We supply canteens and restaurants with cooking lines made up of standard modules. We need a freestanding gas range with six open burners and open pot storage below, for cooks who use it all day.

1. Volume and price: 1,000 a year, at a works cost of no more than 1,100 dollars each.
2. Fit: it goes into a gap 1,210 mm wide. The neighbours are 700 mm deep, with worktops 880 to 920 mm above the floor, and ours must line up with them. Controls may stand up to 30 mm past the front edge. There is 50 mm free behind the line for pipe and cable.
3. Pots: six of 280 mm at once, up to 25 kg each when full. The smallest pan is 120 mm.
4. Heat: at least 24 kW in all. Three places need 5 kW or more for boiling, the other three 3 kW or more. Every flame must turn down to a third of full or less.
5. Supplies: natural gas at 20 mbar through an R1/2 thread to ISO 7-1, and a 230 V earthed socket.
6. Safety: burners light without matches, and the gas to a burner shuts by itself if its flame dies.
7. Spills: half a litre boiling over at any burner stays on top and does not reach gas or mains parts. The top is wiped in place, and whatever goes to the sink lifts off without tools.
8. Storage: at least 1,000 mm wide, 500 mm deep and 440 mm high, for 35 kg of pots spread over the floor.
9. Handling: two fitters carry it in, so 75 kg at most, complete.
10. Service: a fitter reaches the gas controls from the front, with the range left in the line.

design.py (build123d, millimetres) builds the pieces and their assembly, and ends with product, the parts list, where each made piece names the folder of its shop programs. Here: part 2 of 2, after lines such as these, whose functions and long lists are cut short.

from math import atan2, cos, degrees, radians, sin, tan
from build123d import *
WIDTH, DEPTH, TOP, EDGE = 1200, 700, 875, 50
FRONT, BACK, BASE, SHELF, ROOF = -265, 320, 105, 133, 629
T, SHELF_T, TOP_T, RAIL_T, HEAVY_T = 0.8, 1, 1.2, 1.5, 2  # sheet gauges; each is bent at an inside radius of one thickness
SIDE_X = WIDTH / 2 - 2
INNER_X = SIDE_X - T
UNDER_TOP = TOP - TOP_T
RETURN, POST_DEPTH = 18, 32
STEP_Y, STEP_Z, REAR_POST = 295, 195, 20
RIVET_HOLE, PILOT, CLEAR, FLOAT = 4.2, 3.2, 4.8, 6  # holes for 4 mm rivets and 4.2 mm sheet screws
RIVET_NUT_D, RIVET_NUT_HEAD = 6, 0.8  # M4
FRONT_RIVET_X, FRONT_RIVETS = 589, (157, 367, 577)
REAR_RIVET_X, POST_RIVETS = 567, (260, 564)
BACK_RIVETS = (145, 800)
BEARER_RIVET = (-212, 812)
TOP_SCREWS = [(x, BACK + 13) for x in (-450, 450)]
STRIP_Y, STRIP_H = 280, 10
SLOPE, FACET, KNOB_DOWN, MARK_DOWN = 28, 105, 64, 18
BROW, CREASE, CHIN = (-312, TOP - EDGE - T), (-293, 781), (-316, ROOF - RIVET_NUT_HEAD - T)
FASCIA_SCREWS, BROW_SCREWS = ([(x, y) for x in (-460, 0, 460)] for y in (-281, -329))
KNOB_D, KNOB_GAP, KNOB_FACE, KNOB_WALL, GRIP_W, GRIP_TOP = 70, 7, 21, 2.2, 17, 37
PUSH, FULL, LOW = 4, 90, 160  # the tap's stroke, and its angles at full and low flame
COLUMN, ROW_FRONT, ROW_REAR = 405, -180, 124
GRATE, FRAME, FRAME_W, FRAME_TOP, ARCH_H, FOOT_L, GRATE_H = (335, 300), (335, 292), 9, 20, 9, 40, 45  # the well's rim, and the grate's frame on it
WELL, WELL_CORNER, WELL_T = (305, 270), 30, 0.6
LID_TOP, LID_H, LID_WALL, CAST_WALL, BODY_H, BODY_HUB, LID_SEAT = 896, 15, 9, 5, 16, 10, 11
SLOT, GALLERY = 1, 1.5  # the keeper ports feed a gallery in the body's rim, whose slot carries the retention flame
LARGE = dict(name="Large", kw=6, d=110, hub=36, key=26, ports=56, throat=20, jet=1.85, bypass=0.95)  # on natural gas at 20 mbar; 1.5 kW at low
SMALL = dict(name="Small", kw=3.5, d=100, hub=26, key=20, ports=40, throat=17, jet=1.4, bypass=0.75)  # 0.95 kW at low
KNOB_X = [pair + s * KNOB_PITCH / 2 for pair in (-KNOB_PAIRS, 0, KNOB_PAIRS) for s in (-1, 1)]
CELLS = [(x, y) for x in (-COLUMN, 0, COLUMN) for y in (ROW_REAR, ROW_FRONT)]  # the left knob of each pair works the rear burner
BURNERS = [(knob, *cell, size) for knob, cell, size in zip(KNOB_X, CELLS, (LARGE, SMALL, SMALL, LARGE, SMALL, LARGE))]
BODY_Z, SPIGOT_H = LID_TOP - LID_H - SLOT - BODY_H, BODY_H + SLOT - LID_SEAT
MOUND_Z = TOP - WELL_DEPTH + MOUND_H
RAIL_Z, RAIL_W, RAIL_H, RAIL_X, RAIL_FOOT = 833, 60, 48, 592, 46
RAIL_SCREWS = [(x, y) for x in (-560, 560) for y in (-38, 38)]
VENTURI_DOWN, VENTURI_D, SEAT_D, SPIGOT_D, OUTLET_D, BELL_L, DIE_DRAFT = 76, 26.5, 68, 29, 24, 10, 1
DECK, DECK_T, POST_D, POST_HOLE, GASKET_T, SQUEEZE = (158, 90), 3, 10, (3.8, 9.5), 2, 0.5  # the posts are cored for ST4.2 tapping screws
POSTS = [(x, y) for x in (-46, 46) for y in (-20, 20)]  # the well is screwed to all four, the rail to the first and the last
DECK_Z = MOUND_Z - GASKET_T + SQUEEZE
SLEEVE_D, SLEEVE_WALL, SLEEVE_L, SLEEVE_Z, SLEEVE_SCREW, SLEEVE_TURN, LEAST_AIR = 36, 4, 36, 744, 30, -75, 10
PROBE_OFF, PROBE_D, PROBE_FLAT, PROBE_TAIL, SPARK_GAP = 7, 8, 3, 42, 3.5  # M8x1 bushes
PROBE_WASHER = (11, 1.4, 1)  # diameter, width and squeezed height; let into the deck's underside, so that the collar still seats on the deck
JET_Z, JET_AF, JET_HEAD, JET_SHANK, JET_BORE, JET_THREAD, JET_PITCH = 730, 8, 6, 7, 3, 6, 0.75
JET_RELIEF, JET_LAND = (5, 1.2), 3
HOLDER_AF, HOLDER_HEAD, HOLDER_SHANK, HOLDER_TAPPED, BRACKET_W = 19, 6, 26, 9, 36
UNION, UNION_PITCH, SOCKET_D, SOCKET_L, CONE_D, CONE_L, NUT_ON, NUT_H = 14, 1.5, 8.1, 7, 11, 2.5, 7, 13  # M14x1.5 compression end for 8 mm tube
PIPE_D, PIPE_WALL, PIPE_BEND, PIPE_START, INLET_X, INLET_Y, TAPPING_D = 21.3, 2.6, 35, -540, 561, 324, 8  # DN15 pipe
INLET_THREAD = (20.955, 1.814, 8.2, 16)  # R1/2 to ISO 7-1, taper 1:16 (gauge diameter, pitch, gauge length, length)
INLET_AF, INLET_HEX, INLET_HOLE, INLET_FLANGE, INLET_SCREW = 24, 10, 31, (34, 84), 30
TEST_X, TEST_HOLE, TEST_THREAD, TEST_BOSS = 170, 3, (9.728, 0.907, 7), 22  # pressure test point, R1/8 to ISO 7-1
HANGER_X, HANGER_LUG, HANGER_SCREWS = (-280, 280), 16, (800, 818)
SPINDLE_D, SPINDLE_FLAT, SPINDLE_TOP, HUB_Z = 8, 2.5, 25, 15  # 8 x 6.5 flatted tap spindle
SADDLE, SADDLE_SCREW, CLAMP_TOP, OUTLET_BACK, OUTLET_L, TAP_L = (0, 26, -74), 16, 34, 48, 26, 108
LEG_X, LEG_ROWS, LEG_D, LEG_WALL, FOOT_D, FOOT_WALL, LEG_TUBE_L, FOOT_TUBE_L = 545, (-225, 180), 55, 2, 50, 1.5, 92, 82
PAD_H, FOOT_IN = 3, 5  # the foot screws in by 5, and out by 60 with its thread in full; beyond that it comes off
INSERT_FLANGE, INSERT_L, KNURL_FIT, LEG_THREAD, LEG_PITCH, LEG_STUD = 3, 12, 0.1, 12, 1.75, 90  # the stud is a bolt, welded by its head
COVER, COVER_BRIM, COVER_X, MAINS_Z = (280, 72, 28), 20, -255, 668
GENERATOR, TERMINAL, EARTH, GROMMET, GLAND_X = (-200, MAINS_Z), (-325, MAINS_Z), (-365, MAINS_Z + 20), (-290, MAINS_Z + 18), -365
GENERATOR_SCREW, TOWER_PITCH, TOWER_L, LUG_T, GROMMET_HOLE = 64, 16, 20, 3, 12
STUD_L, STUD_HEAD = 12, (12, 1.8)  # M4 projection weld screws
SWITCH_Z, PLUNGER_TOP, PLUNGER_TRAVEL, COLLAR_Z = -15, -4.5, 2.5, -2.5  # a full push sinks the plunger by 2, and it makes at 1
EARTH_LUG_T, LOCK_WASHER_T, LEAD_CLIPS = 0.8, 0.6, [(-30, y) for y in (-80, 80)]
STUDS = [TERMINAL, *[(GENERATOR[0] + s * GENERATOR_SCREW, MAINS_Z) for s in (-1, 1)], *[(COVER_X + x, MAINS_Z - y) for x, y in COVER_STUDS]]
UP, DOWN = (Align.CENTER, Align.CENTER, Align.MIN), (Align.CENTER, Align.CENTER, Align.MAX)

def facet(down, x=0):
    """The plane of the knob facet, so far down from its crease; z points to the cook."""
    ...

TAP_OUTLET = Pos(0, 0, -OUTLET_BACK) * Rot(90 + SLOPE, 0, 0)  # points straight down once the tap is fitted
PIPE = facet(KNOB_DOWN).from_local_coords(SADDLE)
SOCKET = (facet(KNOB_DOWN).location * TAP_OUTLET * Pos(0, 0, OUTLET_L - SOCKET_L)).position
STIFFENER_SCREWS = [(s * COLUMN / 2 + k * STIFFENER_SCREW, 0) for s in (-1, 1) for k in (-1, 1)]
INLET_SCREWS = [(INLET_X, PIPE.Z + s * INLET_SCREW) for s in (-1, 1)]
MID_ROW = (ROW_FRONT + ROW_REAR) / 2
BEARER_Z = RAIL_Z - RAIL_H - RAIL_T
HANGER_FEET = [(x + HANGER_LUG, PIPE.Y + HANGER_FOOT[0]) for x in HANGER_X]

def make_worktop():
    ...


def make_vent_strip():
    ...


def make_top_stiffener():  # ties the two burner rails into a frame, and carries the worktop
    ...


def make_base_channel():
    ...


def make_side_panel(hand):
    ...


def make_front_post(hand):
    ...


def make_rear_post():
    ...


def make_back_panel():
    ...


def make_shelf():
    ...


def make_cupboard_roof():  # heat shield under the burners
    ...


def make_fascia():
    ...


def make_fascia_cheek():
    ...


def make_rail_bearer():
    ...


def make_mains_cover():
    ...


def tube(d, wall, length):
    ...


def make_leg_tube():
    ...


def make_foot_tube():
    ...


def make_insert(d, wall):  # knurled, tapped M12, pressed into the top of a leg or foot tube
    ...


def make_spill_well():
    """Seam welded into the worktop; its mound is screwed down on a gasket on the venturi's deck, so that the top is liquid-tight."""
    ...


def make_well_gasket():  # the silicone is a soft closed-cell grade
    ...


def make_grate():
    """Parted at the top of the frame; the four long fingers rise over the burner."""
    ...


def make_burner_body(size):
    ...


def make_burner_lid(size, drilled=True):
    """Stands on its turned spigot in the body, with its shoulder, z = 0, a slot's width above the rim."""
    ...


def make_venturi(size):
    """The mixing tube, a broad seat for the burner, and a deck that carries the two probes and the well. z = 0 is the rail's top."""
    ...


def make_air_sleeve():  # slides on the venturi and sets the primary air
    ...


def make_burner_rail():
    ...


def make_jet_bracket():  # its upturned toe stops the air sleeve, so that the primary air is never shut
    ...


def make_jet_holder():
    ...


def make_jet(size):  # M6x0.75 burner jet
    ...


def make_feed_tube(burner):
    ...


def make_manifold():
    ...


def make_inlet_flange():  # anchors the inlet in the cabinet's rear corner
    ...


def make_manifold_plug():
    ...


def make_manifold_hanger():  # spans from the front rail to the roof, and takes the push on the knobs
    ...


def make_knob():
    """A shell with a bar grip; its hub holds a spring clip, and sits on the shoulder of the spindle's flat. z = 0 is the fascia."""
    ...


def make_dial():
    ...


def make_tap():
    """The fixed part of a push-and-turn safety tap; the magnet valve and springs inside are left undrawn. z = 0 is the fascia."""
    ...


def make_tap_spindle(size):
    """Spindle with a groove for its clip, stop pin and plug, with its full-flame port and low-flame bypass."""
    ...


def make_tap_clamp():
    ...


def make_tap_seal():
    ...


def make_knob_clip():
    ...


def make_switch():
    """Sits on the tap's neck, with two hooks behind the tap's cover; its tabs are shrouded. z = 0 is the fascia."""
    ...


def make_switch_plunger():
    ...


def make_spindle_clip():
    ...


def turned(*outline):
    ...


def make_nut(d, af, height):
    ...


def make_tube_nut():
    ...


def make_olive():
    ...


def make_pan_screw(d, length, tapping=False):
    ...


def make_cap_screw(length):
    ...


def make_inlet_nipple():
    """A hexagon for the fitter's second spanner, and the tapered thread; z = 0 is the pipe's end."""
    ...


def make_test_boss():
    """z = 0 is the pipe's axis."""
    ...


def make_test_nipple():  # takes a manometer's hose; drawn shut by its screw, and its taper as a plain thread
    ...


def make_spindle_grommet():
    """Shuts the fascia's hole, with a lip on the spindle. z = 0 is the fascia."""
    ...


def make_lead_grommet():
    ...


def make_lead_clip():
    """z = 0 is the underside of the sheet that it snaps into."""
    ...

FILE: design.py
def make_rivet(grip):
    with BuildPart() as rivet:
        with BuildSketch(Plane.XZ):
            with BuildLine():
                Polyline((3.5, 0), (2, 0), (2, -grip), (3.5, -grip))
                RadiusArc((3.5, -grip), (0, -grip - 2.4), 3.75)
                Line((0, -grip - 2.4), (0, 2.4))
                RadiusArc((0, 2.4), (3.5, 0), 3.75)
            make_face()
        revolve(axis=Axis.Z)
    return rivet.part


def make_rivet_nut():  # drawn without the bulge that setting raises behind the sheet
    return turned((2, -RIVET_NUT_HEAD), (4.5, -RIVET_NUT_HEAD), (4.5, 0), (RIVET_NUT_D / 2, 0), (RIVET_NUT_D / 2, 7), (2, 7))


def make_leg_stud():
    with BuildPart() as stud:
        add(make_nut(LEG_THREAD / 2, 18, 7.5))
        with Locations((0, 0, 7.5)):
            Cylinder(LEG_THREAD / 2, LEG_STUD + 7.5, align=DOWN)
    return stud.part


def make_weld_stud():
    """z = 0 is the outer face of the sheet that it is welded behind."""
    d, head = STUD_HEAD
    return turned((0, -T - head), (d / 2, -T - head), (d / 2, -T), (2, -T), (2, STUD_L - T), (0, STUD_L - T))


def make_flange_nut():
    with BuildPart() as nut:
        add(make_nut(4, 7, 4.6))
        add(turned((2, 0), (5, 0), (5, 0.8), (2, 2)))
    return nut.part


def make_earth_lug():
    with BuildPart() as lug:
        Cylinder(4, EARTH_LUG_T, align=UP)
        Box(4, 12, EARTH_LUG_T, align=(Align.CENTER, Align.MIN, Align.MIN))
        with Locations(Pos(0, 6, 1.8) * Rot(-90, 0, 0)):
            Cylinder(1.8, 6, align=UP)
        Hole(2.15)
    return lug.part


def make_foot_pad():  # its ribs are drawn as a plain shank
    r = FOOT_D / 2 - FOOT_WALL
    return turned((0, 0), (r, 0), (FOOT_D / 2, 2), (FOOT_D / 2, PAD_H), (r + 0.03, PAD_H), (r + 0.03, 15), (r - 2, 15), (r - 2, PAD_H), (0, PAD_H))


def probe(*tip):
    """A probe's M8x1 bush, with a collar under the venturi's deck and a terminal below the rail; z = 0 is the deck's top."""
    r, collar = PROBE_D / 2, -DECK_T - 3
    return turned((0, -PROBE_TAIL), (2, -PROBE_TAIL), (2, 10 - PROBE_TAIL), (3.25, 10 - PROBE_TAIL), (3.25, collar), (6, collar), (6, -DECK_T), (r, -DECK_T), (r, 7), *tip)


def make_probe_washer():
    return tube(*PROBE_WASHER)


def make_thermocouple():
    tip = LID_TOP - DECK_Z - 2
    return probe((3, 7), (3, tip - 14), (1.6, tip - 10), (1.6, tip - 1), (0, tip))


def make_electrode():
    """Sparks across the gas of the retention slot to the bare, turned rim of the burner body."""
    tip = BODY_Z + BODY_H + SLOT / 2 - DECK_Z
    with BuildPart() as electrode:
        add(probe((3, 7), (2.8, tip - 7), (0.8, tip - 7), (0.8, tip + 1), (0, tip + 1)))
        with Locations((PROBE_FLAT + 1, 0, -DECK_T)):
            Box(2, PROBE_D, DECK_T + 7, align=UP, mode=Mode.SUBTRACT)
        with Locations(Pos(0, 0, tip) * Rot(0, -90, 0)):
            Cylinder(0.7, PROBE_OFF - SPARK_GAP, align=UP)
    return electrode.part


def make_generator():
    with BuildPart() as generator:
        Box(110, 40, 22, align=UP)
        Box(2 * GENERATOR_SCREW + 14, 16, LUG_T, align=UP)
        with GridLocations(TOWER_PITCH, 0, 6, 1):
            Cylinder(4, TOWER_L, align=DOWN)
        with Locations((-55, 0, 10)), GridLocations(0, 26, 1, 2):
            Box(16, 9, 4)  # shrouded tabs
        with GridLocations(2 * GENERATOR_SCREW, 0, 2, 1):
            Hole(FLOAT / 2)
    return generator.part


def make_terminal_block():
    with BuildPart() as block:
        Box(24, 40, LUG_T, align=UP)
        with GridLocations(0, 26, 1, 2):
            Box(24, 14, 18, align=UP)
        Hole(FLOAT / 2)
    return block.part


def make_gland():
    with BuildPart() as gland:
        add(turned((4, -8), (8, -8), (8, 0), (7.6, 0), (7.6, 5.5), (10.6, 5.5), (10.6, 20), (7.6, 25), (4, 25)))
        add(make_nut(8, 19, 3.5))
    return gland.part


def make_plug():
    with BuildPart() as plug:
        add(turned((0, 0), (6, 0), (9, 20), (18.3, 28), (18.3, 48), (0, 48)))
        with GridLocations(0, 19, 1, 2), Locations((0, 0, 48)):
            Cylinder(2.4, 19, align=UP)
    return plug.part


if __name__ == "__main__":
    BOTH = (-1, 1)
    FROM_FRONT, FROM_REAR, FROM_BELOW = Rot(90, 0, 0), Rot(-90, 0, 0), Rot(180, 0, 0)
    legs = [(s * LEG_X, y) for y in LEG_ROWS for s in BOTH]
    knobs = [facet(KNOB_DOWN, x).location for x in KNOB_X]
    large, small = ([(x, y) for _, x, y, size in BURNERS if size is kind] for kind in (LARGE, SMALL))
    large_taps, small_taps = ([knob for knob, (*_, size) in zip(knobs, BURNERS) if size is kind] for kind in (LARGE, SMALL))
    probes = {s: [(x + s * (size["d"] / 2 + PROBE_OFF), y) for _, x, y, size in BURNERS] for s in BOTH}
    feeds = [Pos(x, SOCKET.Y, SOCKET.Z) for x in KNOB_X]
    unions = [end for knob, cell in zip(knobs, CELLS) for end in (knob * TAP_OUTLET * Pos(0, 0, OUTLET_L), Pos(*cell, JET_Z - HOLDER_SHANK) * FROM_BELOW)]
    sheet_screws = [Pos(x + u, y + v, RAIL_Z - RAIL_T) * FROM_BELOW for x, y in CELLS for u, v in POSTS[::3]]  # 1 to 12: venturis
    sheet_screws += [Pos(x + HANGER_LUG, ROW_FRONT - RAIL_W / 2 - RAIL_T, z) * FROM_FRONT for x in HANGER_X for z in HANGER_SCREWS]  # 13 to 16: hangers
    sheet_screws += [Pos(x, row + y, RAIL_Z - RAIL_H + RAIL_T) for row in (ROW_FRONT, ROW_REAR) for x, y in RAIL_SCREWS]  # 17 to 24: rails
    sheet_screws += [Pos(x, BACK, z) * FROM_REAR for x, z in INLET_SCREWS]  # 25, 26: inlet
    sheet_screws += [Pos(x, y, UNDER_TOP - T) * FROM_BELOW for x, y in TOP_SCREWS]  # 27, 28: worktop
    sheet_screws += [Pos(x, y, BROW[1]) * FROM_BELOW for x, y in BROW_SCREWS]  # 29 to 31: fascia
    sheet_screws += [Pos(x, row, RAIL_Z + TOP_T) for row in (ROW_FRONT, ROW_REAR) for x, _ in STIFFENER_SCREWS]  # 32 to 39: stiffeners
    sheet_screws += [Pos(x + u, y + v, MOUND_Z + WELL_T) for x, y in CELLS for u, v in POSTS]  # 40 to 63: wells
    rivets = [Pos(s * FRONT_RIVET_X, FRONT, z) * FROM_FRONT for s in BOTH for z in FRONT_RIVETS]
    rivets += [Pos(s * REAR_RIVET_X, BACK, z) * FROM_REAR for s in BOTH for z in BACK_RIVETS]
    flank = VENTURI_D / 2 + (SLEEVE_Z + SLEEVE_SCREW - RAIL_Z + VENTURI_DOWN) * tan(radians(DIE_DRAFT))  # where a sleeve's screw bears
    sleeves = [Pos(*cell, SLEEVE_Z) * Rot(0, 0, SLEEVE_TURN) for cell in CELLS]  # their screws face the fascia's opening
    locks = [sleeve * Pos(flank + 6, 0, SLEEVE_SCREW) * Rot(0, 90, 0) for sleeve in sleeves]

    test_point = Pos(TEST_X, PIPE.Y, PIPE.Z) * FROM_FRONT
    clips = [Pos(-INNER_X - x, MID_ROW + y, BEARER_Z) for x, y in LEAD_CLIPS]

    def on_back(x, z, out=0):
        return Pos(x, BACK - T + out, z) * FROM_REAR

    earth, cover = on_back(*EARTH), on_back(COVER_X, MAINS_Z)
    gland = Pos(GLAND_X, BACK - T + COVER[2] / 2, MAINS_Z - COVER[1] / 2)
    studs = [on_back(*at) for at in STUDS]
    plug_place = Pos(GLAND_X + 120, BACK + 10, 18.3) * Rot(0, 90, 0)

    def copies(piece, places):
        return [(place if isinstance(place, Location) else Pos(*place)) * piece for place in places]

    def level(points, z):
        return [(x, y, z) for x, y in points]

    assembly = Compound(children=[
        Pos(0, 0, SHELF) * make_shelf(),  # Shelf-1
        *copies(make_base_channel(), [(0, y, BASE) for y in LEG_ROWS]),  # Base channel
        Pos(-SIDE_X, 0, 0) * make_side_panel(-1),  # Left side panel-1
        Pos(SIDE_X, 0, 0) * make_side_panel(1),  # Right side panel-1
        Pos(RETURN - SIDE_X, FRONT + T, SHELF) * make_front_post(-1),  # Left post-1
        Pos(SIDE_X - RETURN, FRONT + T, SHELF) * make_front_post(1),  # Right post-1
        *copies(make_rear_post(), [Pos(s * REAR_RIVET_X, BACK - 2 * T, (STEP_Z + ROOF) / 2) * Rot(0, 90 - 90 * s, 0) for s in BOTH]),  # Rear post
        Pos(0, BACK - T, 0) * make_back_panel(),  # Back panel-1
        Pos(0, 0, ROOF) * make_cupboard_roof(),  # Cupboard roof-1
        *copies(make_rail_bearer(), [Pos(s * INNER_X, MID_ROW, BEARER_Z) * Rot(0, 0, 90 - 90 * s) for s in BOTH]),  # Rail bearer
        Pos(0, 0, TOP) * make_worktop(),  # Worktop-1
        Pos(0, (STRIP_Y + DEPTH / 2) / 2, TOP + STRIP_H) * make_vent_strip(),  # Vent strip-1
        *copies(make_top_stiffener(), [Pos(s * COLUMN / 2, MID_ROW, RAIL_Z) * Rot(0, 0, 90) for s in BOTH]),  # Top stiffener
        Pos(0, 0, 0) * make_fascia(),  # Fascia-1
        *copies(make_fascia_cheek(), [(s * (SIDE_X - T / 2), 0, 0) for s in BOTH]),  # Fascia cheek
        *copies(make_leg_tube(), level(legs, BASE - INSERT_FLANGE - LEG_TUBE_L)),  # Leg tube
        *copies(make_insert(LEG_D, LEG_WALL), level(legs, BASE)),  # Leg insert
        *copies(make_foot_tube(), level(legs, PAD_H)),  # Foot tube
        *copies(make_insert(FOOT_D, FOOT_WALL), level(legs, PAD_H + FOOT_TUBE_L + INSERT_FLANGE)),  # Foot insert

        *copies(make_foot_pad(), level(legs, 0)),  # Foot pad
        *copies(make_leg_stud(), level(legs, BASE + RAIL_T)),  # Leg stud
        *copies(make_spill_well(), level(CELLS, TOP + WELL_T)),  # Spill well
        *copies(make_well_gasket(), level(CELLS, MOUND_Z - GASKET_T)),  # Well gasket
        *copies(make_grate(), level(CELLS, TOP + WELL_T)),  # Grate
        *copies(make_burner_body(LARGE), level(large, BODY_Z)),  # Large burner body
        *copies(make_burner_body(SMALL), level(small, BODY_Z)),  # Small burner body
        *copies(make_burner_lid(LARGE), level(large, LID_TOP - LID_H)),  # Large burner lid
        *copies(make_burner_lid(SMALL), level(small, LID_TOP - LID_H)),  # Small burner lid
        *copies(make_venturi(LARGE), level(large, RAIL_Z)),  # Large venturi
        *copies(make_venturi(SMALL), level(small, RAIL_Z)),  # Small venturi
        *copies(make_jet(LARGE), level(large, JET_Z + HOLDER_HEAD)),  # Large jet
        *copies(make_jet(SMALL), level(small, JET_Z + HOLDER_HEAD)),  # Small jet
        *copies(make_air_sleeve(), sleeves),  # Air sleeve
        *copies(make_pan_screw(4, 6), locks),  # Sleeve screw
        *copies(make_burner_rail(), [(0, y, RAIL_Z) for y in (ROW_FRONT, ROW_REAR)]),  # Burner rail
        *copies(make_jet_bracket(), level(CELLS, JET_Z)),  # Jet bracket
        *copies(make_jet_holder(), level(CELLS, JET_Z)),  # Jet holder
        *copies(make_nut(UNION, 21, 7), level(CELLS, JET_Z - HEAVY_T - 7)),  # Holder nut
        feeds[0] * make_feed_tube(BURNERS[0]),  # Left rear tube-1
        feeds[1] * make_feed_tube(BURNERS[1]),  # Left front tube-1
        feeds[2] * make_feed_tube(BURNERS[2]),  # Middle rear tube-1
        feeds[3] * make_feed_tube(BURNERS[3]),  # Middle front tube-1
        feeds[4] * make_feed_tube(BURNERS[4]),  # Right rear tube-1
        feeds[5] * make_feed_tube(BURNERS[5]),  # Right front tube-1
        *copies(make_tube_nut(), unions),  # Tube nut
        *copies(make_olive(), unions),  # Olive
        Pos(PIPE) * make_manifold(),  # Manifold-1
        Pos(PIPE_START, PIPE.Y, PIPE.Z) * Rot(0, 90, 0) * make_manifold_plug(),  # Manifold plug-1
        *copies(make_manifold_hanger(), [(x, PIPE.Y, PIPE.Z) for x in HANGER_X]),  # Manifold hanger
        Pos(INLET_X, BACK - 2 * T, PIPE.Z) * FROM_FRONT * make_inlet_flange(),  # Inlet flange-1
        Pos(INLET_X, INLET_Y, PIPE.Z) * FROM_REAR * make_inlet_nipple(),  # Inlet nipple-1
        test_point * make_test_boss(),  # Test boss-1
        test_point * Pos(0, 0, TEST_BOSS) * make_test_nipple(),  # Test nipple-1
        *copies(make_tap(), large_taps),  # Large gas tap
        *copies(make_tap(), small_taps),  # Small gas tap
        *copies(make_tap_spindle(LARGE), large_taps),  # Large tap spindle
        *copies(make_tap_spindle(SMALL), small_taps),  # Small tap spindle
        *copies(make_spindle_grommet(), knobs),  # Spindle grommet
        *copies(make_tap_seal(), knobs),  # Tap seal
        *copies(make_tap_clamp(), knobs),  # Tap clamp
        *copies(make_cap_screw(20), [knob * Pos(0, CLAMP_TOP, SADDLE[2] + s * SADDLE_SCREW) * FROM_REAR for knob in knobs for s in BOTH]),  # Clamp screw
        *copies(make_switch(), knobs),  # Ignition switch
        *copies(make_switch_plunger(), knobs),  # Switch plunger
        *copies(make_spindle_clip(), [knob * Pos(0, 0, COLLAR_Z) for knob in knobs]),  # Spindle clip
        *copies(make_knob(), knobs),  # Knob
        *copies(make_knob_clip(), [knob * Pos(0, 0, HUB_Z) for knob in knobs]),  # Knob clip
        *copies(make_dial(), [knob * Pos(0, 0, KNOB_FACE) for knob in knobs]),  # Dial
        *copies(make_thermocouple(), level(probes[-1], DECK_Z)),  # Thermocouple
        *copies(make_electrode(), level(probes[1], DECK_Z)),  # Electrode
        *copies(make_nut(PROBE_D, 13, 4), level(probes[-1] + probes[1], DECK_Z)),  # Probe nut
        *copies(make_probe_washer(), level(probes[-1] + probes[1], DECK_Z - DECK_T)),  # Probe washer
        on_back(*GENERATOR) * make_generator(),  # Spark generator-1
        on_back(*TERMINAL) * make_terminal_block(),  # Terminal block-1
        cover * make_mains_cover(),  # Mains cover-1
        on_back(*GROMMET) * make_lead_grommet(),  # Lead grommet-1
        *copies(make_lead_clip(), clips),  # Lead clip
        *copies(make_weld_stud(), studs),  # Panel stud
        earth * make_weld_stud(),  # Earth stud-1
        earth * make_earth_lug(),  # Earth lug-1
        earth * Pos(0, 0, EARTH_LUG_T) * tube(8, 1.85, LOCK_WASHER_T),  # Earth washer-1
        earth * Pos(0, 0, EARTH_LUG_T + LOCK_WASHER_T) * make_nut(4, 7, 3.2),  # Earth nut-1
        gland * FROM_BELOW * make_gland(),  # Cord gland-1
        gland * Pos(0, 0, T) * make_nut(16, 22, 5),  # Gland nut-1
        plug_place * make_plug(),  # Mains plug-1
        *copies(make_pan_screw(4.2, 9.5, tapping=True), sheet_screws),  # Sheet screw
        *copies(make_pan_screw(4, 10), [Pos(at) * FROM_BELOW for at in level(HANGER_FEET, ROOF) + level(FASCIA_SCREWS, CHIN[1])]),  # Panel screw
        *copies(make_flange_nut(), level(HANGER_FEET, ROOF + T + RAIL_T) + [stud * Pos(0, 0, t) for stud, t in zip(studs, 3 * [LUG_T] + 4 * [T])]),  # Panel nut
        *copies(make_rivet_nut(), level(FASCIA_SCREWS, ROOF)),  # Rivet nut
        *copies(make_rivet(2 * T), rivets),  # Panel rivet
        *copies(make_rivet(3 * T), [Pos(s * REAR_RIVET_X, BACK, z) * FROM_REAR for s in BOTH for z in POST_RIVETS]),  # Post rivet
        *copies(make_rivet(T + RAIL_T), [Pos(s * SIDE_X, *BEARER_RIVET) * Rot(0, 90 * s, 0) for s in BOTH]),  # Bearer rivet
    ])

    X, Y, Z = Vector(1, 0, 0), Vector(0, 1, 0), Vector(0, 0, 1)
    AXIS, SLANT = facet(0).z_dir, facet(0).y_dir
    SIX, FOUR = range(1, 7), range(1, 5)
    TUBES = [f"{column} {row} tube-1" for column in ("Left", "Middle", "Right") for row in ("rear", "front")]
    SIDES = ["Left side panel-1", "Right side panel-1"]

    def named(piece, numbers):
        return [f"{piece}-{n}" for n in numbers]

    def rated(piece):
        """The large or small copy of a piece, for each burner in turn."""
        return [f"{b[3]['name']} {piece}-{[c[3] for c in BURNERS[:k + 1]].count(b[3])}" for k, b in enumerate(BURNERS)]

    def made(name, material, finish):
        return {name: {"folder": name.lower().replace(" ", "_"), "material": material, "finish": finish}}

    def bought(name, what, finish="stainless steel", **more):
        return {name: {"bought": what, "finish": finish, **more}}

    def thread(male, d, pitch, start, end):
        return {"male": male, "d": d, "pitch": pitch, "from": list(Vector(start)), "to": list(Vector(end))}

    def put(names, way=None, travel=30, **more):
        return {"put": [names] if isinstance(names, str) else names, **({"from": way, "travel": travel} if way else {}), **more}

    def group(name, steps, *way, **more):
        return [{"group": name, "steps": steps}, put("@" + name, *way, **more)]

    def lead(d, finish, *points):
        return {"d": d, "finish": finish, "through": [["cabinet", list(Vector(at)), list(way)] for at, way in points]}

    STAINLESS, GALVANISED, IRON = "stainless steel", "galvanised steel DX51D", "#2a2a2a paint"  # the paint on grates and burners is vitreous enamel
    pieces = {}
    for names, material, finish in [
            (["Worktop", "Vent strip", "Spill well", "Leg tube", "Foot tube"], "stainless steel 304", STAINLESS),
            (["Shelf", "Left side panel", "Right side panel", "Left post", "Right post", "Rear post", "Back panel", "Cupboard roof", "Rail bearer",
              "Top stiffener", "Fascia", "Fascia cheek", "Mains cover"], "stainless steel 430", STAINLESS),
            (["Base channel", "Jet bracket"], GALVANISED, "zinc steel"),
            (["Burner rail"], "galvanised steel S250GD", "zinc steel"),
            (["Manifold", "Manifold plug", "Manifold hanger", "Inlet flange"], "mild steel S235", "zinc steel"),
            (["Leg insert", "Foot insert", "Air sleeve"], "aluminium 6061-T6", "aluminium"),
            (["Grate"], "cast iron GJS-400-15", IRON),
            (["Large burner body", "Small burner body", "Large burner lid", "Small burner lid"], "cast iron", "#4a4a4a paint"),
            (["Large venturi", "Small venturi"], "aluminium A380", "aluminium"),
            (["Large jet", "Small jet", "Jet holder"], "brass C360", "brass"),
            ([feed[:-2] for feed in TUBES], "copper", "copper"),
            (["Well gasket"], "silicone", "black rubber"),
            (["Knob"], "PBT-GF30", "black plastic"),
            (["Dial"], "aluminium 5052-H32", "aluminium")]:
        for name in names:
            pieces |= made(name, material, finish)
    for name in ("Leg insert", "Foot insert"):
        pieces[name]["threads"] = [thread(False, LEG_THREAD, LEG_PITCH, (0, 0, 0), (0, 0, -INSERT_L))]
    for name in ("Large jet", "Small jet"):
        pieces[name]["threads"] = [thread(True, JET_THREAD, JET_PITCH, (0, 0, -JET_RELIEF[1]), (0, 0, -JET_SHANK))]
    pieces["Jet holder"]["threads"] = [thread(False, JET_THREAD, JET_PITCH, (0, 0, HOLDER_HEAD), (0, 0, HOLDER_HEAD - HOLDER_TAPPED)),
                                       thread(True, UNION, UNION_PITCH, (0, 0, -HEAVY_T), (0, 0, -HOLDER_SHANK))]
    for size in (LARGE, SMALL):
        tap = f"push-and-turn gas tap with thermoelectric flame safety valve, {size['bypass']} mm bypass for {size['kw']} kW, saddle for 21 mm pipe"
        pieces |= bought(f"{size['name']} tap spindle", tap, "brass", material="brass") | bought(f"{size['name']} gas tap", tap, "brass", material="brass", threads=[
            thread(True, UNION, UNION_PITCH, *[(TAP_OUTLET * Pos(0, 0, z)).position for z in (OUTLET_L - 10, OUTLET_L)]),
            *[thread(False, 4, 0.7, *[(0, y, SADDLE[2] + s * SADDLE_SCREW) for y in (24, 9)]) for s in BOTH]])
    SWITCH = "clip-on gas tap ignition switch 230 V 1 A"
    PROBE_THREAD = [thread(True, PROBE_D, 1, (0, 0, -DECK_T), (0, 0, 7))]
    WELD_STUD = dict(what=f"projection weld screw M4x{STUD_L}", material="stainless steel 304", threads=[thread(True, 4, 0.7, (0, 0, 0), (0, 0, STUD_L - T))])
    pieces |= (

        bought("Inlet nipple", "hexagon welding nipple R1/2 ISO 7-1", "zinc steel", material="mild steel S235",
               threads=[thread(True, *INLET_THREAD[:2], (0, 0, INLET_HEX), (0, 0, INLET_HEX + INLET_THREAD[3]))])
        | bought("Test boss", "weld-on saddle socket Rp1/8", "zinc steel", material="mild steel S235",
                 threads=[thread(False, *TEST_THREAD[:2], (0, 0, TEST_BOSS), (0, 0, TEST_BOSS - TEST_THREAD[2] - 2))])
        | bought("Test nipple", "gas pressure test nipple 9 mm, R1/8, with sealing screw", "brass", material="brass",
                 threads=[thread(True, *TEST_THREAD[:2], (0, 0, 0), (0, 0, -TEST_THREAD[2]))])
        | bought("Spindle grommet", "silicone membrane grommet for a 40 mm hole and an 8 mm shaft", "black rubber", material="silicone")
        | bought("Lead grommet", "silicone cable grommet for a 12 mm hole", "black rubber", material="silicone")
        | bought("Lead clip", "push-mount cable clip for a 4.8 mm hole, heat stabilised", "black plastic", material="PA6", flexible=True)
        | bought("Tap clamp", "gas tap saddle clamp for 21 mm pipe", "zinc steel", material="steel")
        | bought("Tap seal", "gas tap saddle seal, FKM", "black rubber", material="rubber FKM")
        | bought("Knob clip", "barbed spring clip for an 8 x 6.5 flatted spindle", "blackened steel", material="spring steel", flexible=True)
        | bought("Tube nut", "compression nut M14x1.5 for 8 mm tube", "brass", material="brass", threads=[thread(False, UNION, UNION_PITCH, (0, 0, -NUT_ON), (0, 0, 2.5))])
        | bought("Olive", "compression olive 8 mm", "brass", material="brass")
        | bought("Thermocouple", "flame safety thermocouple M8x1, 30 mV, with lead", "brass", material="brass", threads=PROBE_THREAD)
        | bought("Electrode", "spark electrode in ceramic, flatted M8x1 bush", "white ceramic", material="ceramic", threads=PROBE_THREAD)
        | bought("Probe washer", "PTFE sealing washer 8.2 x 11 x 1.2 mm", "white plastic", material="PTFE")
        | bought("Ignition switch", SWITCH, "black plastic", material="PBT-GF30 V0", grams=8)
        | bought("Switch plunger", SWITCH, "black plastic", material="PBT-GF30 V0") | bought("Spindle clip", "DIN6799 7", "blackened steel")
        | bought("Spark generator", "spark generator 230 V 1 W, six outlets", "blue plastic", material="PBT-GF30 V0", grams=160)
        | bought("Terminal block", "finger-safe two-pole terminal block 230 V with 1 A fuse", "white plastic", material="PA6-GF30 V0", grams=20)
        | bought("Mains plug", "earthed mains plug CEE 7/7 230 V", "black plastic", material="PVC", grams=45)
        | bought("Cord gland", "GLAND M16", "black plastic")
        | bought("Gland nut", "gland lock nut M16x1.5", "black plastic", material="PA6", threads=[thread(False, 16, 1.5, (0, 0, 0), (0, 0, 5))])
        | bought("Foot pad", "ribbed end plug for 50 x 1.5 tube", "black plastic", material="HDPE")
        | bought("Leg stud", f"ISO4017 M12x{LEG_STUD}", material="stainless steel 304")
        | bought("Panel stud", **WELD_STUD) | bought("Earth stud", **WELD_STUD) | bought("Earth nut", "ISO4032 M4")
        | bought("Earth lug", "crimp ring terminal M4", "brass", material="brass") | bought("Earth washer", "serrated lock washer DIN 6798 A4.3", material="stainless steel 304")
        | bought("Rivet nut", "blind rivet nut M4", material="stainless steel 304", threads=[thread(False, 4, 0.7, (0, 0, -RIVET_NUT_HEAD), (0, 0, 7))])
        | bought("Panel screw", "ISO7045 M4x10") | bought("Panel nut", "serrated flange nut DIN 6923 M4", material="stainless steel 304", threads=[thread(False, 4, 0.7, (0, 0, 0), (0, 0, 4.6))])
        | bought("Holder nut", "ISO4035 M14x1.5", "brass") | bought("Probe nut", "ISO4035 M8x1", "brass")
        | bought("Sleeve screw", "ISO7045 M4x6") | bought("Clamp screw", "ISO4762 M4x20") | bought("Sheet screw", "TAPPING 4.2x9.5")
        | bought("Panel rivet", "RIVET 4x1.6") | bought("Post rivet", "RIVET 4x2.4") | bought("Bearer rivet", "RIVET 4x2.3"))

    # Laps of sheet are spot welded, the wells seam welded all round and the M4 studs projection welded; leg studs, cheeks, vent strip and manifold are TIG welded.
    welds = [("Shelf-1", other) for other in (*named("Base channel", (1, 2)), "Back panel-1", *SIDES)]
    welds += [(other, "Cupboard roof-1") for other in ("Back panel-1", *SIDES)] + list(zip(SIDES, named("Rail bearer", (1, 2))))
    welds += [(f"Leg stud-{n}", f"Base channel-{(n + 1) // 2}") for n in FOUR]
    welds += [(other, "Worktop-1") for other in ("Vent strip-1", *named("Spill well", SIX))]
    welds += [("Back panel-1", stud) for stud in ("Earth stud-1", *named("Panel stud", range(1, 8)))]
    welds += [("Fascia-1", cheek) for cheek in named("Fascia cheek", (1, 2))]
    welds += [("Manifold-1", other) for other in ("Manifold plug-1", *named("Manifold hanger", (1, 2)), "Inlet flange-1", "Inlet nipple-1", "Test boss-1")]
    welds += [(f"Jet bracket-{n}", f"Burner rail-{1 if y == ROW_FRONT else 2}") for n, (_, y) in zip(SIX, CELLS)]
    joins = [[*pair, "weld"] for pair in welds] + [["Lead grommet-1", "Back panel-1", "snap"]] + [[clip, "Rail bearer-1", "snap"] for clip in named("Lead clip", (1, 2))]
    joins += [[nut, "Cupboard roof-1", "crimp"] for nut in named("Rivet nut", (1, 2, 3))]  # set with a pulling tool
    for n in FOUR:
        joins += [[f"{a}-{n}", f"{b}-{n}", "press"] for a, b in (("Leg insert", "Leg tube"), ("Foot insert", "Foot tube"), ("Foot pad", "Foot tube"))]
    # Grates, burner bodies and lids lift off for cleaning. The olives' crimp is the grip that their nuts give them
    TAPS, SPINDLES = rated("gas tap"), rated("tap spindle")
    for n, feed, venturi, body, lid, tap, spindle in zip(SIX, TUBES, rated("venturi"), rated("burner body"), rated("burner lid"), TAPS, SPINDLES):
        joins += [[f"Grate-{n}", f"Spill well-{n}", "rests"], [body, venturi, "rests"], [lid, body, "rests"],
                  [f"Olive-{2 * n - 1}", feed, "crimp"], [f"Olive-{2 * n}", feed, "crimp"], [f"Tap clamp-{n}", "Manifold-1", "clamp"],
                  [f"Ignition switch-{n}", tap, "snap"], [f"Spindle grommet-{n}", "Fascia-1", "snap"], [f"Knob clip-{n}", f"Knob-{n}", "press"],
                  [f"Knob clip-{n}", spindle, "clamp"], [f"Dial-{n}", f"Knob-{n}", "glue"]]

    # Each thermocouple feeds its tap's magnet, and each electrode has a lead from the generator; the leads' end fittings are left off
    cables = []

    for k, (knob, (_, y)) in enumerate(zip(knobs, CELLS)):
        tail = (knob * Pos(0, 0, -TAP_L)).position
        couple, electrode = (Vector(*probes[s][k], DECK_Z - PROBE_TAIL) for s in BOTH)
        turn = [(tail + (-24, 22, -6), -X)] if y == ROW_FRONT else [(tail + (-28, 50, -12), Y), (couple + (0, -60, -125), Y)]
        cables.append(lead(2.5, "copper", (tail, -AXIS), *turn, (couple - 50 * Z, Z), (couple, Z)))
        tower = on_back(GENERATOR[0] + (k - 2.5) * TOWER_PITCH, MAINS_Z, -TOWER_L).position
        way, lane, high = X * (1 if electrode.X > tower.X else -1), MID_ROW + (12 if y == ROW_REAR else -12), 750 - 10 * k
        cables.append(lead(4, "white rubber", (tower, -Y), ((tower.X, lane + 60, high), -Y), (Vector(tower.X, lane, high) + 40 * way, way),
                           (Vector(electrode.X, lane, high) - 40 * way, way), ((electrode.X, (lane + y) / 2, high + 8), Y * (1 if y > lane else -1)), (electrode, Z)))
    # The six switches lie in parallel between the fused live terminal and the generator; their silicone leads hang in clips along the left side.
    live, neutral = (on_back(TERMINAL[0], MAINS_Z + s * 13, 10).position for s in (1, -1))
    tabs = [on_back(GENERATOR[0] - 63, MAINS_Z + s * 13, 10).position for s in (1, -1)]
    for s, end in ((1, live + 12 * X), (-1, tabs[0])):
        left, right = ([(knob * Pos(dx, s * 11, SWITCH_Z)).position for knob in knobs] for dx in (-20, 20))
        hole, aside = on_back(*GROMMET).position - 1.5 * s * X, 1.5 * s * X
        cables += [lead(2.5, "brown rubber", (a, X), (b, X)) for a, b in zip(right, left[1:])]
        cables.append(lead(2.5, "brown rubber", (left[0], -X), (Vector(-560, -240, 735) - aside, Y), *[(clip.position - 7.5 * Z - aside, Y) for clip in clips],
                           ((-470, 265 + 1.5 * s, 710), X), (hole - 10 * Y, Y), (hole + 2 * Y, Y), (end, -s * X)))
    inside = gland.position + 8 * Z
    cables += [lead(2, "blue plastic", (neutral + 12 * X, X), (tabs[1], X)),
               lead(2, "brown plastic", (inside + 2 * Y, Z), (live - 12 * X, X)),
               lead(2, "blue plastic", (inside + 2 * X, Z), (neutral - 12 * X, X)),
               lead(2, "green plastic", (inside - 2 * X, Z), (inside + (-14, 0, 16), Z), (earth.position + (0, 1.8, -12), Z)),
               lead(7.5, "black rubber", (inside, -Z), (inside - 80 * Z, -Z), (inside - 520 * Z, -Z), (plug_place.position, X))]  # 1.5 m of cord, drawn short

    order = [put("Shelf-1")]
    for n in (1, 2):
        order += group(f"base {n}", [put(f"Base channel-{n}"), put(named("Leg stud", (2 * n - 1, 2 * n)), Z, 120)], path=[15 * Y, -40 * Z])
    order += group("back", [put("Back panel-1"), put(["Earth stud-1", *named("Panel stud", range(1, 8))], -Y)], Y, 40)
    order += [put(named("Rear post", (1, 2)), -Y, 40), put("Cupboard roof-1", -Y, 40), put(named("Rivet nut", (1, 2, 3)), -Z)]
    for n, s, side, post in zip((1, 2), BOTH, SIDES, ("Left post-1", "Right post-1")):
        order += group(f"side {n}", [put(side), put(f"Rail bearer-{n}", -s * X, 50), put(f"Bearer rivet-{n}", s * X), put(post, -s * X, 50),
                                     put(named("Panel rivet", range(3 * n - 2, 3 * n + 1)), -Y)], s * X, 80)
    order += [put(named("Panel rivet", range(7, 11)) + named("Post rivet", FOUR), Y)]
    for n in FOUR:
        order += group(f"leg {n}", [put(f"Leg insert-{n}"), put(f"Leg tube-{n}", -Z)], -Z, 100)
        order += group(f"foot {n}", [put(f"Foot tube-{n}"), put(f"Foot insert-{n}", Z), put(f"Foot pad-{n}", -Z)], -Z, 100)
    # The gas train is built and leak tested on the bench, on the frame of rails and stiffeners, and slides into the cabinet as one.
    manifold = [put("Manifold-1"), put("Manifold hanger-2", -X, 850), put("Manifold hanger-1", -X, 300), put("Manifold plug-1", -X),
                put("Inlet flange-1", Y), put("Inlet nipple-1", Y), put("Test boss-1", -Y), put("Test nipple-1", -Y)]
    for n, tap, spindle in zip(SIX, TAPS, SPINDLES):
        manifold += group(f"tap {n}", [put([tap, spindle]), put(f"Tap seal-{n}", SLANT), put([f"Ignition switch-{n}", f"Switch plunger-{n}"], AXIS, 60),
                                       put(f"Spindle clip-{n}", -X, 15)], -SLANT, 40)
    manifold += [put(named("Tap clamp", SIX), SLANT, 25), put(named("Clamp screw", range(1, 13)), SLANT, 25)]
    gas = [put("Burner rail-1"), put("Burner rail-2", Z), put(named("Jet bracket", SIX), -Z, 100), put(named("Top stiffener", (1, 2)), Z), put(named("Sheet screw", range(32, 40)), Z, 50),
           put(named("Jet holder", SIX), Z, 140), put(named("Holder nut", SIX), -Z), put(rated("jet"), Z, 120)]
    for n, venturi in zip(SIX, rated("venturi")):
        gas += group(f"mixer {n}", [put(venturi), put(named("Probe washer", (n, n + 6)), -Z, 70), put([f"Thermocouple-{n}", f"Electrode-{n}"], -Z, 70), put(named("Probe nut", (n, n + 6)), Z, 50), put(f"Air sleeve-{n}", -Z)], Z, 100)
    gas += [put(named("Sheet screw", range(1, 13)), -Z, 60), put(named("Sleeve screw", SIX), Plane(locks[0]).z_dir, 40),
            *group("manifold", manifold, -Y, 60), put(named("Sheet screw", range(13, 17)), -Y)]
    for n, feed in zip(SIX, TUBES):
        gas += group(f"feed {n}", [put(feed), put(named("Tube nut", (2 * n - 1, 2 * n)), Z), put(named("Olive", (2 * n - 1, 2 * n)), Z)], -Z, 40)
    order += group("gas train", gas, path=[-34 * Y, 10 * Z, -670 * Y])
    order += [put(named("Sheet screw", (25, 26)), Y), put(named("Sheet screw", range(17, 25)), Z, 100), put(named("Panel screw", (1, 2)), -Z), put(named("Panel nut", (1, 2)), Z),
              put(named("Lead clip", (1, 2)), -Z), put(["Spark generator-1", "Terminal block-1", "Lead grommet-1"], Y, 40), put(named("Panel nut", (3, 4, 5)), Y),
              *[put(f"Earth {piece}-1", Y, 20) for piece in ("lug", "washer", "nut")]]
    order += group("cover", [put("Mains cover-1"), put("Cord gland-1", -Z), put("Gland nut-1", path=[10 * Z, -30 * Y])], Y, 40)
    order += [put(named("Panel nut", range(6, 10)), Y), put("Mains plug-1", Y, 60), put(named("Well gasket", SIX), Z, 60)]
    order += group("top", [put("Worktop-1"), put(named("Spill well", SIX), Z, 50), put("Vent strip-1", Z)], Z, 100)
    order += [put(named("Sheet screw", range(40, 64)), Z, 40), put(named("Sheet screw", (27, 28)), -Z, 60)]
    order += group("fascia", [put("Fascia-1"), put("Fascia cheek-1", -X), put("Fascia cheek-2", X)], -Y, 100)
    order += [put(named("Panel screw", (3, 4, 5)) + named("Sheet screw", (29, 30, 31)), -Z), put(named("Spindle grommet", SIX), AXIS, 40)]
    for n in SIX:
        order += group(f"control {n}", [put(f"Knob-{n}"), put(f"Knob clip-{n}", -AXIS), put(f"Dial-{n}", AXIS)], AXIS, 40)
    order += [put(names, Z, 80) for names in (rated("burner body"), rated("burner lid"), named("Grate", SIX))]

    TURNS = 360 / LEG_PITCH
    SLEEVE_UP = RAIL_Z - VENTURI_DOWN + (SLEEVE_D / 2 - SLEEVE_WALL - VENTURI_D / 2) / tan(radians(DIE_DRAFT)) - SLEEVE_Z - SLEEVE_L  # to where it meets the taper
    product = {
        "name": "Six-burner commercial gas range on an open cabinet",
        "yearly": 1000,
        "pieces": pieces,
        "bodies": {"cabinet": ["Shelf-1"],
                   **{f"knob {n}": [SPINDLES[n - 1], *[f"{piece}-{n}" for piece in ("Spindle clip", "Knob", "Knob clip", "Dial")]] for n in SIX},
                   **{f"{body} {n}": [f"{piece}-{n}"] for body, piece in (("plunger", "Switch plunger"), ("sleeve", "Air sleeve"), ("lock", "Sleeve screw")) for n in SIX},
                   **{f"foot {n}": [f"{piece}-{n}" for piece in ("Foot insert", "Foot tube", "Foot pad")] for n in FOUR}},
        "joins": joins,
        "joints": [*[{"name": f"tap{n}", "type": "turn-slide", "on": "cabinet", "moves": f"knob {n}", "at": knob.position, "axis": AXIS,
                      "range": {"slide": [-PUSH, 0], "turn": [0, LOW]}, "holds_by": [SPINDLES[n - 1], TAPS[n - 1]]} for n, knob in zip(SIX, knobs)],
                   *[{"name": f"spark{n}", "type": "slide", "on": "cabinet", "moves": f"plunger {n}", "at": knob.position, "axis": AXIS,
                      "range": [-PLUNGER_TRAVEL, 0]} for n, knob in zip(SIX, knobs)],
                   *[{"name": f"air{n}", "type": "slide", "on": "cabinet", "moves": f"sleeve {n}", "at": [*cell, SLEEVE_Z], "axis": Z, "range": [JET_Z + LEAST_AIR - SLEEVE_Z, SLEEVE_UP],
                      "after": {f"lock{n}": 360}, "holds_by": [f"Sleeve screw-{n}", venturi]} for n, cell, venturi in zip(SIX, CELLS, rated("venturi"))],
                   *[{"name": f"lock{n}", "type": "screw", "on": f"sleeve {n}", "moves": f"lock {n}", "at": at.position, "axis": Plane(at).z_dir, "pitch": 0.7,
                      "range": [0, 7 * 360], "comes_out": True} for n, at in zip(SIX, locks)],
                   *[{"name": f"level{n}", "type": "screw", "on": "cabinet", "moves": f"foot {n}", "at": [*leg, 0], "axis": -Z, "pitch": LEG_PITCH,
                      "range": [-FOOT_IN * TURNS, LEG_TUBE_L * TURNS], "comes_out": True} for n, leg in zip(FOUR, legs)]],
        "followers": [{"joint": f"spark{n}", "between": [f"Switch plunger-{n}", f"Spindle clip-{n}"], "toward": 1} for n in SIX],
        "cables": cables,
        "order": order,
        "show": [{"move": {f"tap{n}.slide": -PUSH for n in (1, 3, 5)}, "seconds": 0.5}, {"move": {f"tap{n}.turn": FULL for n in (1, 3, 5)}, "seconds": 1},
                 {"move": {f"tap{n}.slide": -PUSH * (n % 2 == 0) for n in SIX}, "seconds": 0.5}, {"move": {f"tap{n}.turn": FULL for n in (2, 4, 6)}, "seconds": 1},
                 {"move": {f"tap{n}.slide": 0 for n in SIX}, "seconds": 0.5}, {"move": {f"tap{n}.turn": LOW for n in SIX}, "seconds": 1},
                 {"move": {f"tap{n}.turn": 0 for n in SIX}, "seconds": 1.5}],
        "carries": [{"on": named("Grate", SIX), "newtons": 6 * 300}, {"on": ["Shelf-1"], "newtons": 400}],
        "spec": {"size": [WIDTH, DEPTH, TOP + WELL_T + GRATE_H],  # over worktop and grates; the knobs stand 14 further out
                 "volts": 230, "watts": 1, "mates": [["Inlet nipple-1", "R1/2"]],
                 "hot": {copy: heat for names, heat in ((rated("burner lid") + named("Grate", SIX), 350), (rated("burner body"), 250),
                                                        (rated("venturi"), 150), (named("Burner rail", (1, 2)), 100)) for copy in names},
                 "loads": [{"in": "Manifold-1", "bar": 0.15}],
                 "flows": [{"of": "natural gas", "bar": 0.02, "in": [INLET_X, INLET_Y + INLET_HEX, PIPE.Z], "out": [x, y, JET_Z - 8],
                            "open": {f"tap{n}.turn": FULL}, "shut": {f"tap{n}.turn": 0}, "bore": 4} for n, (x, y) in zip(SIX, CELLS)]},
    }
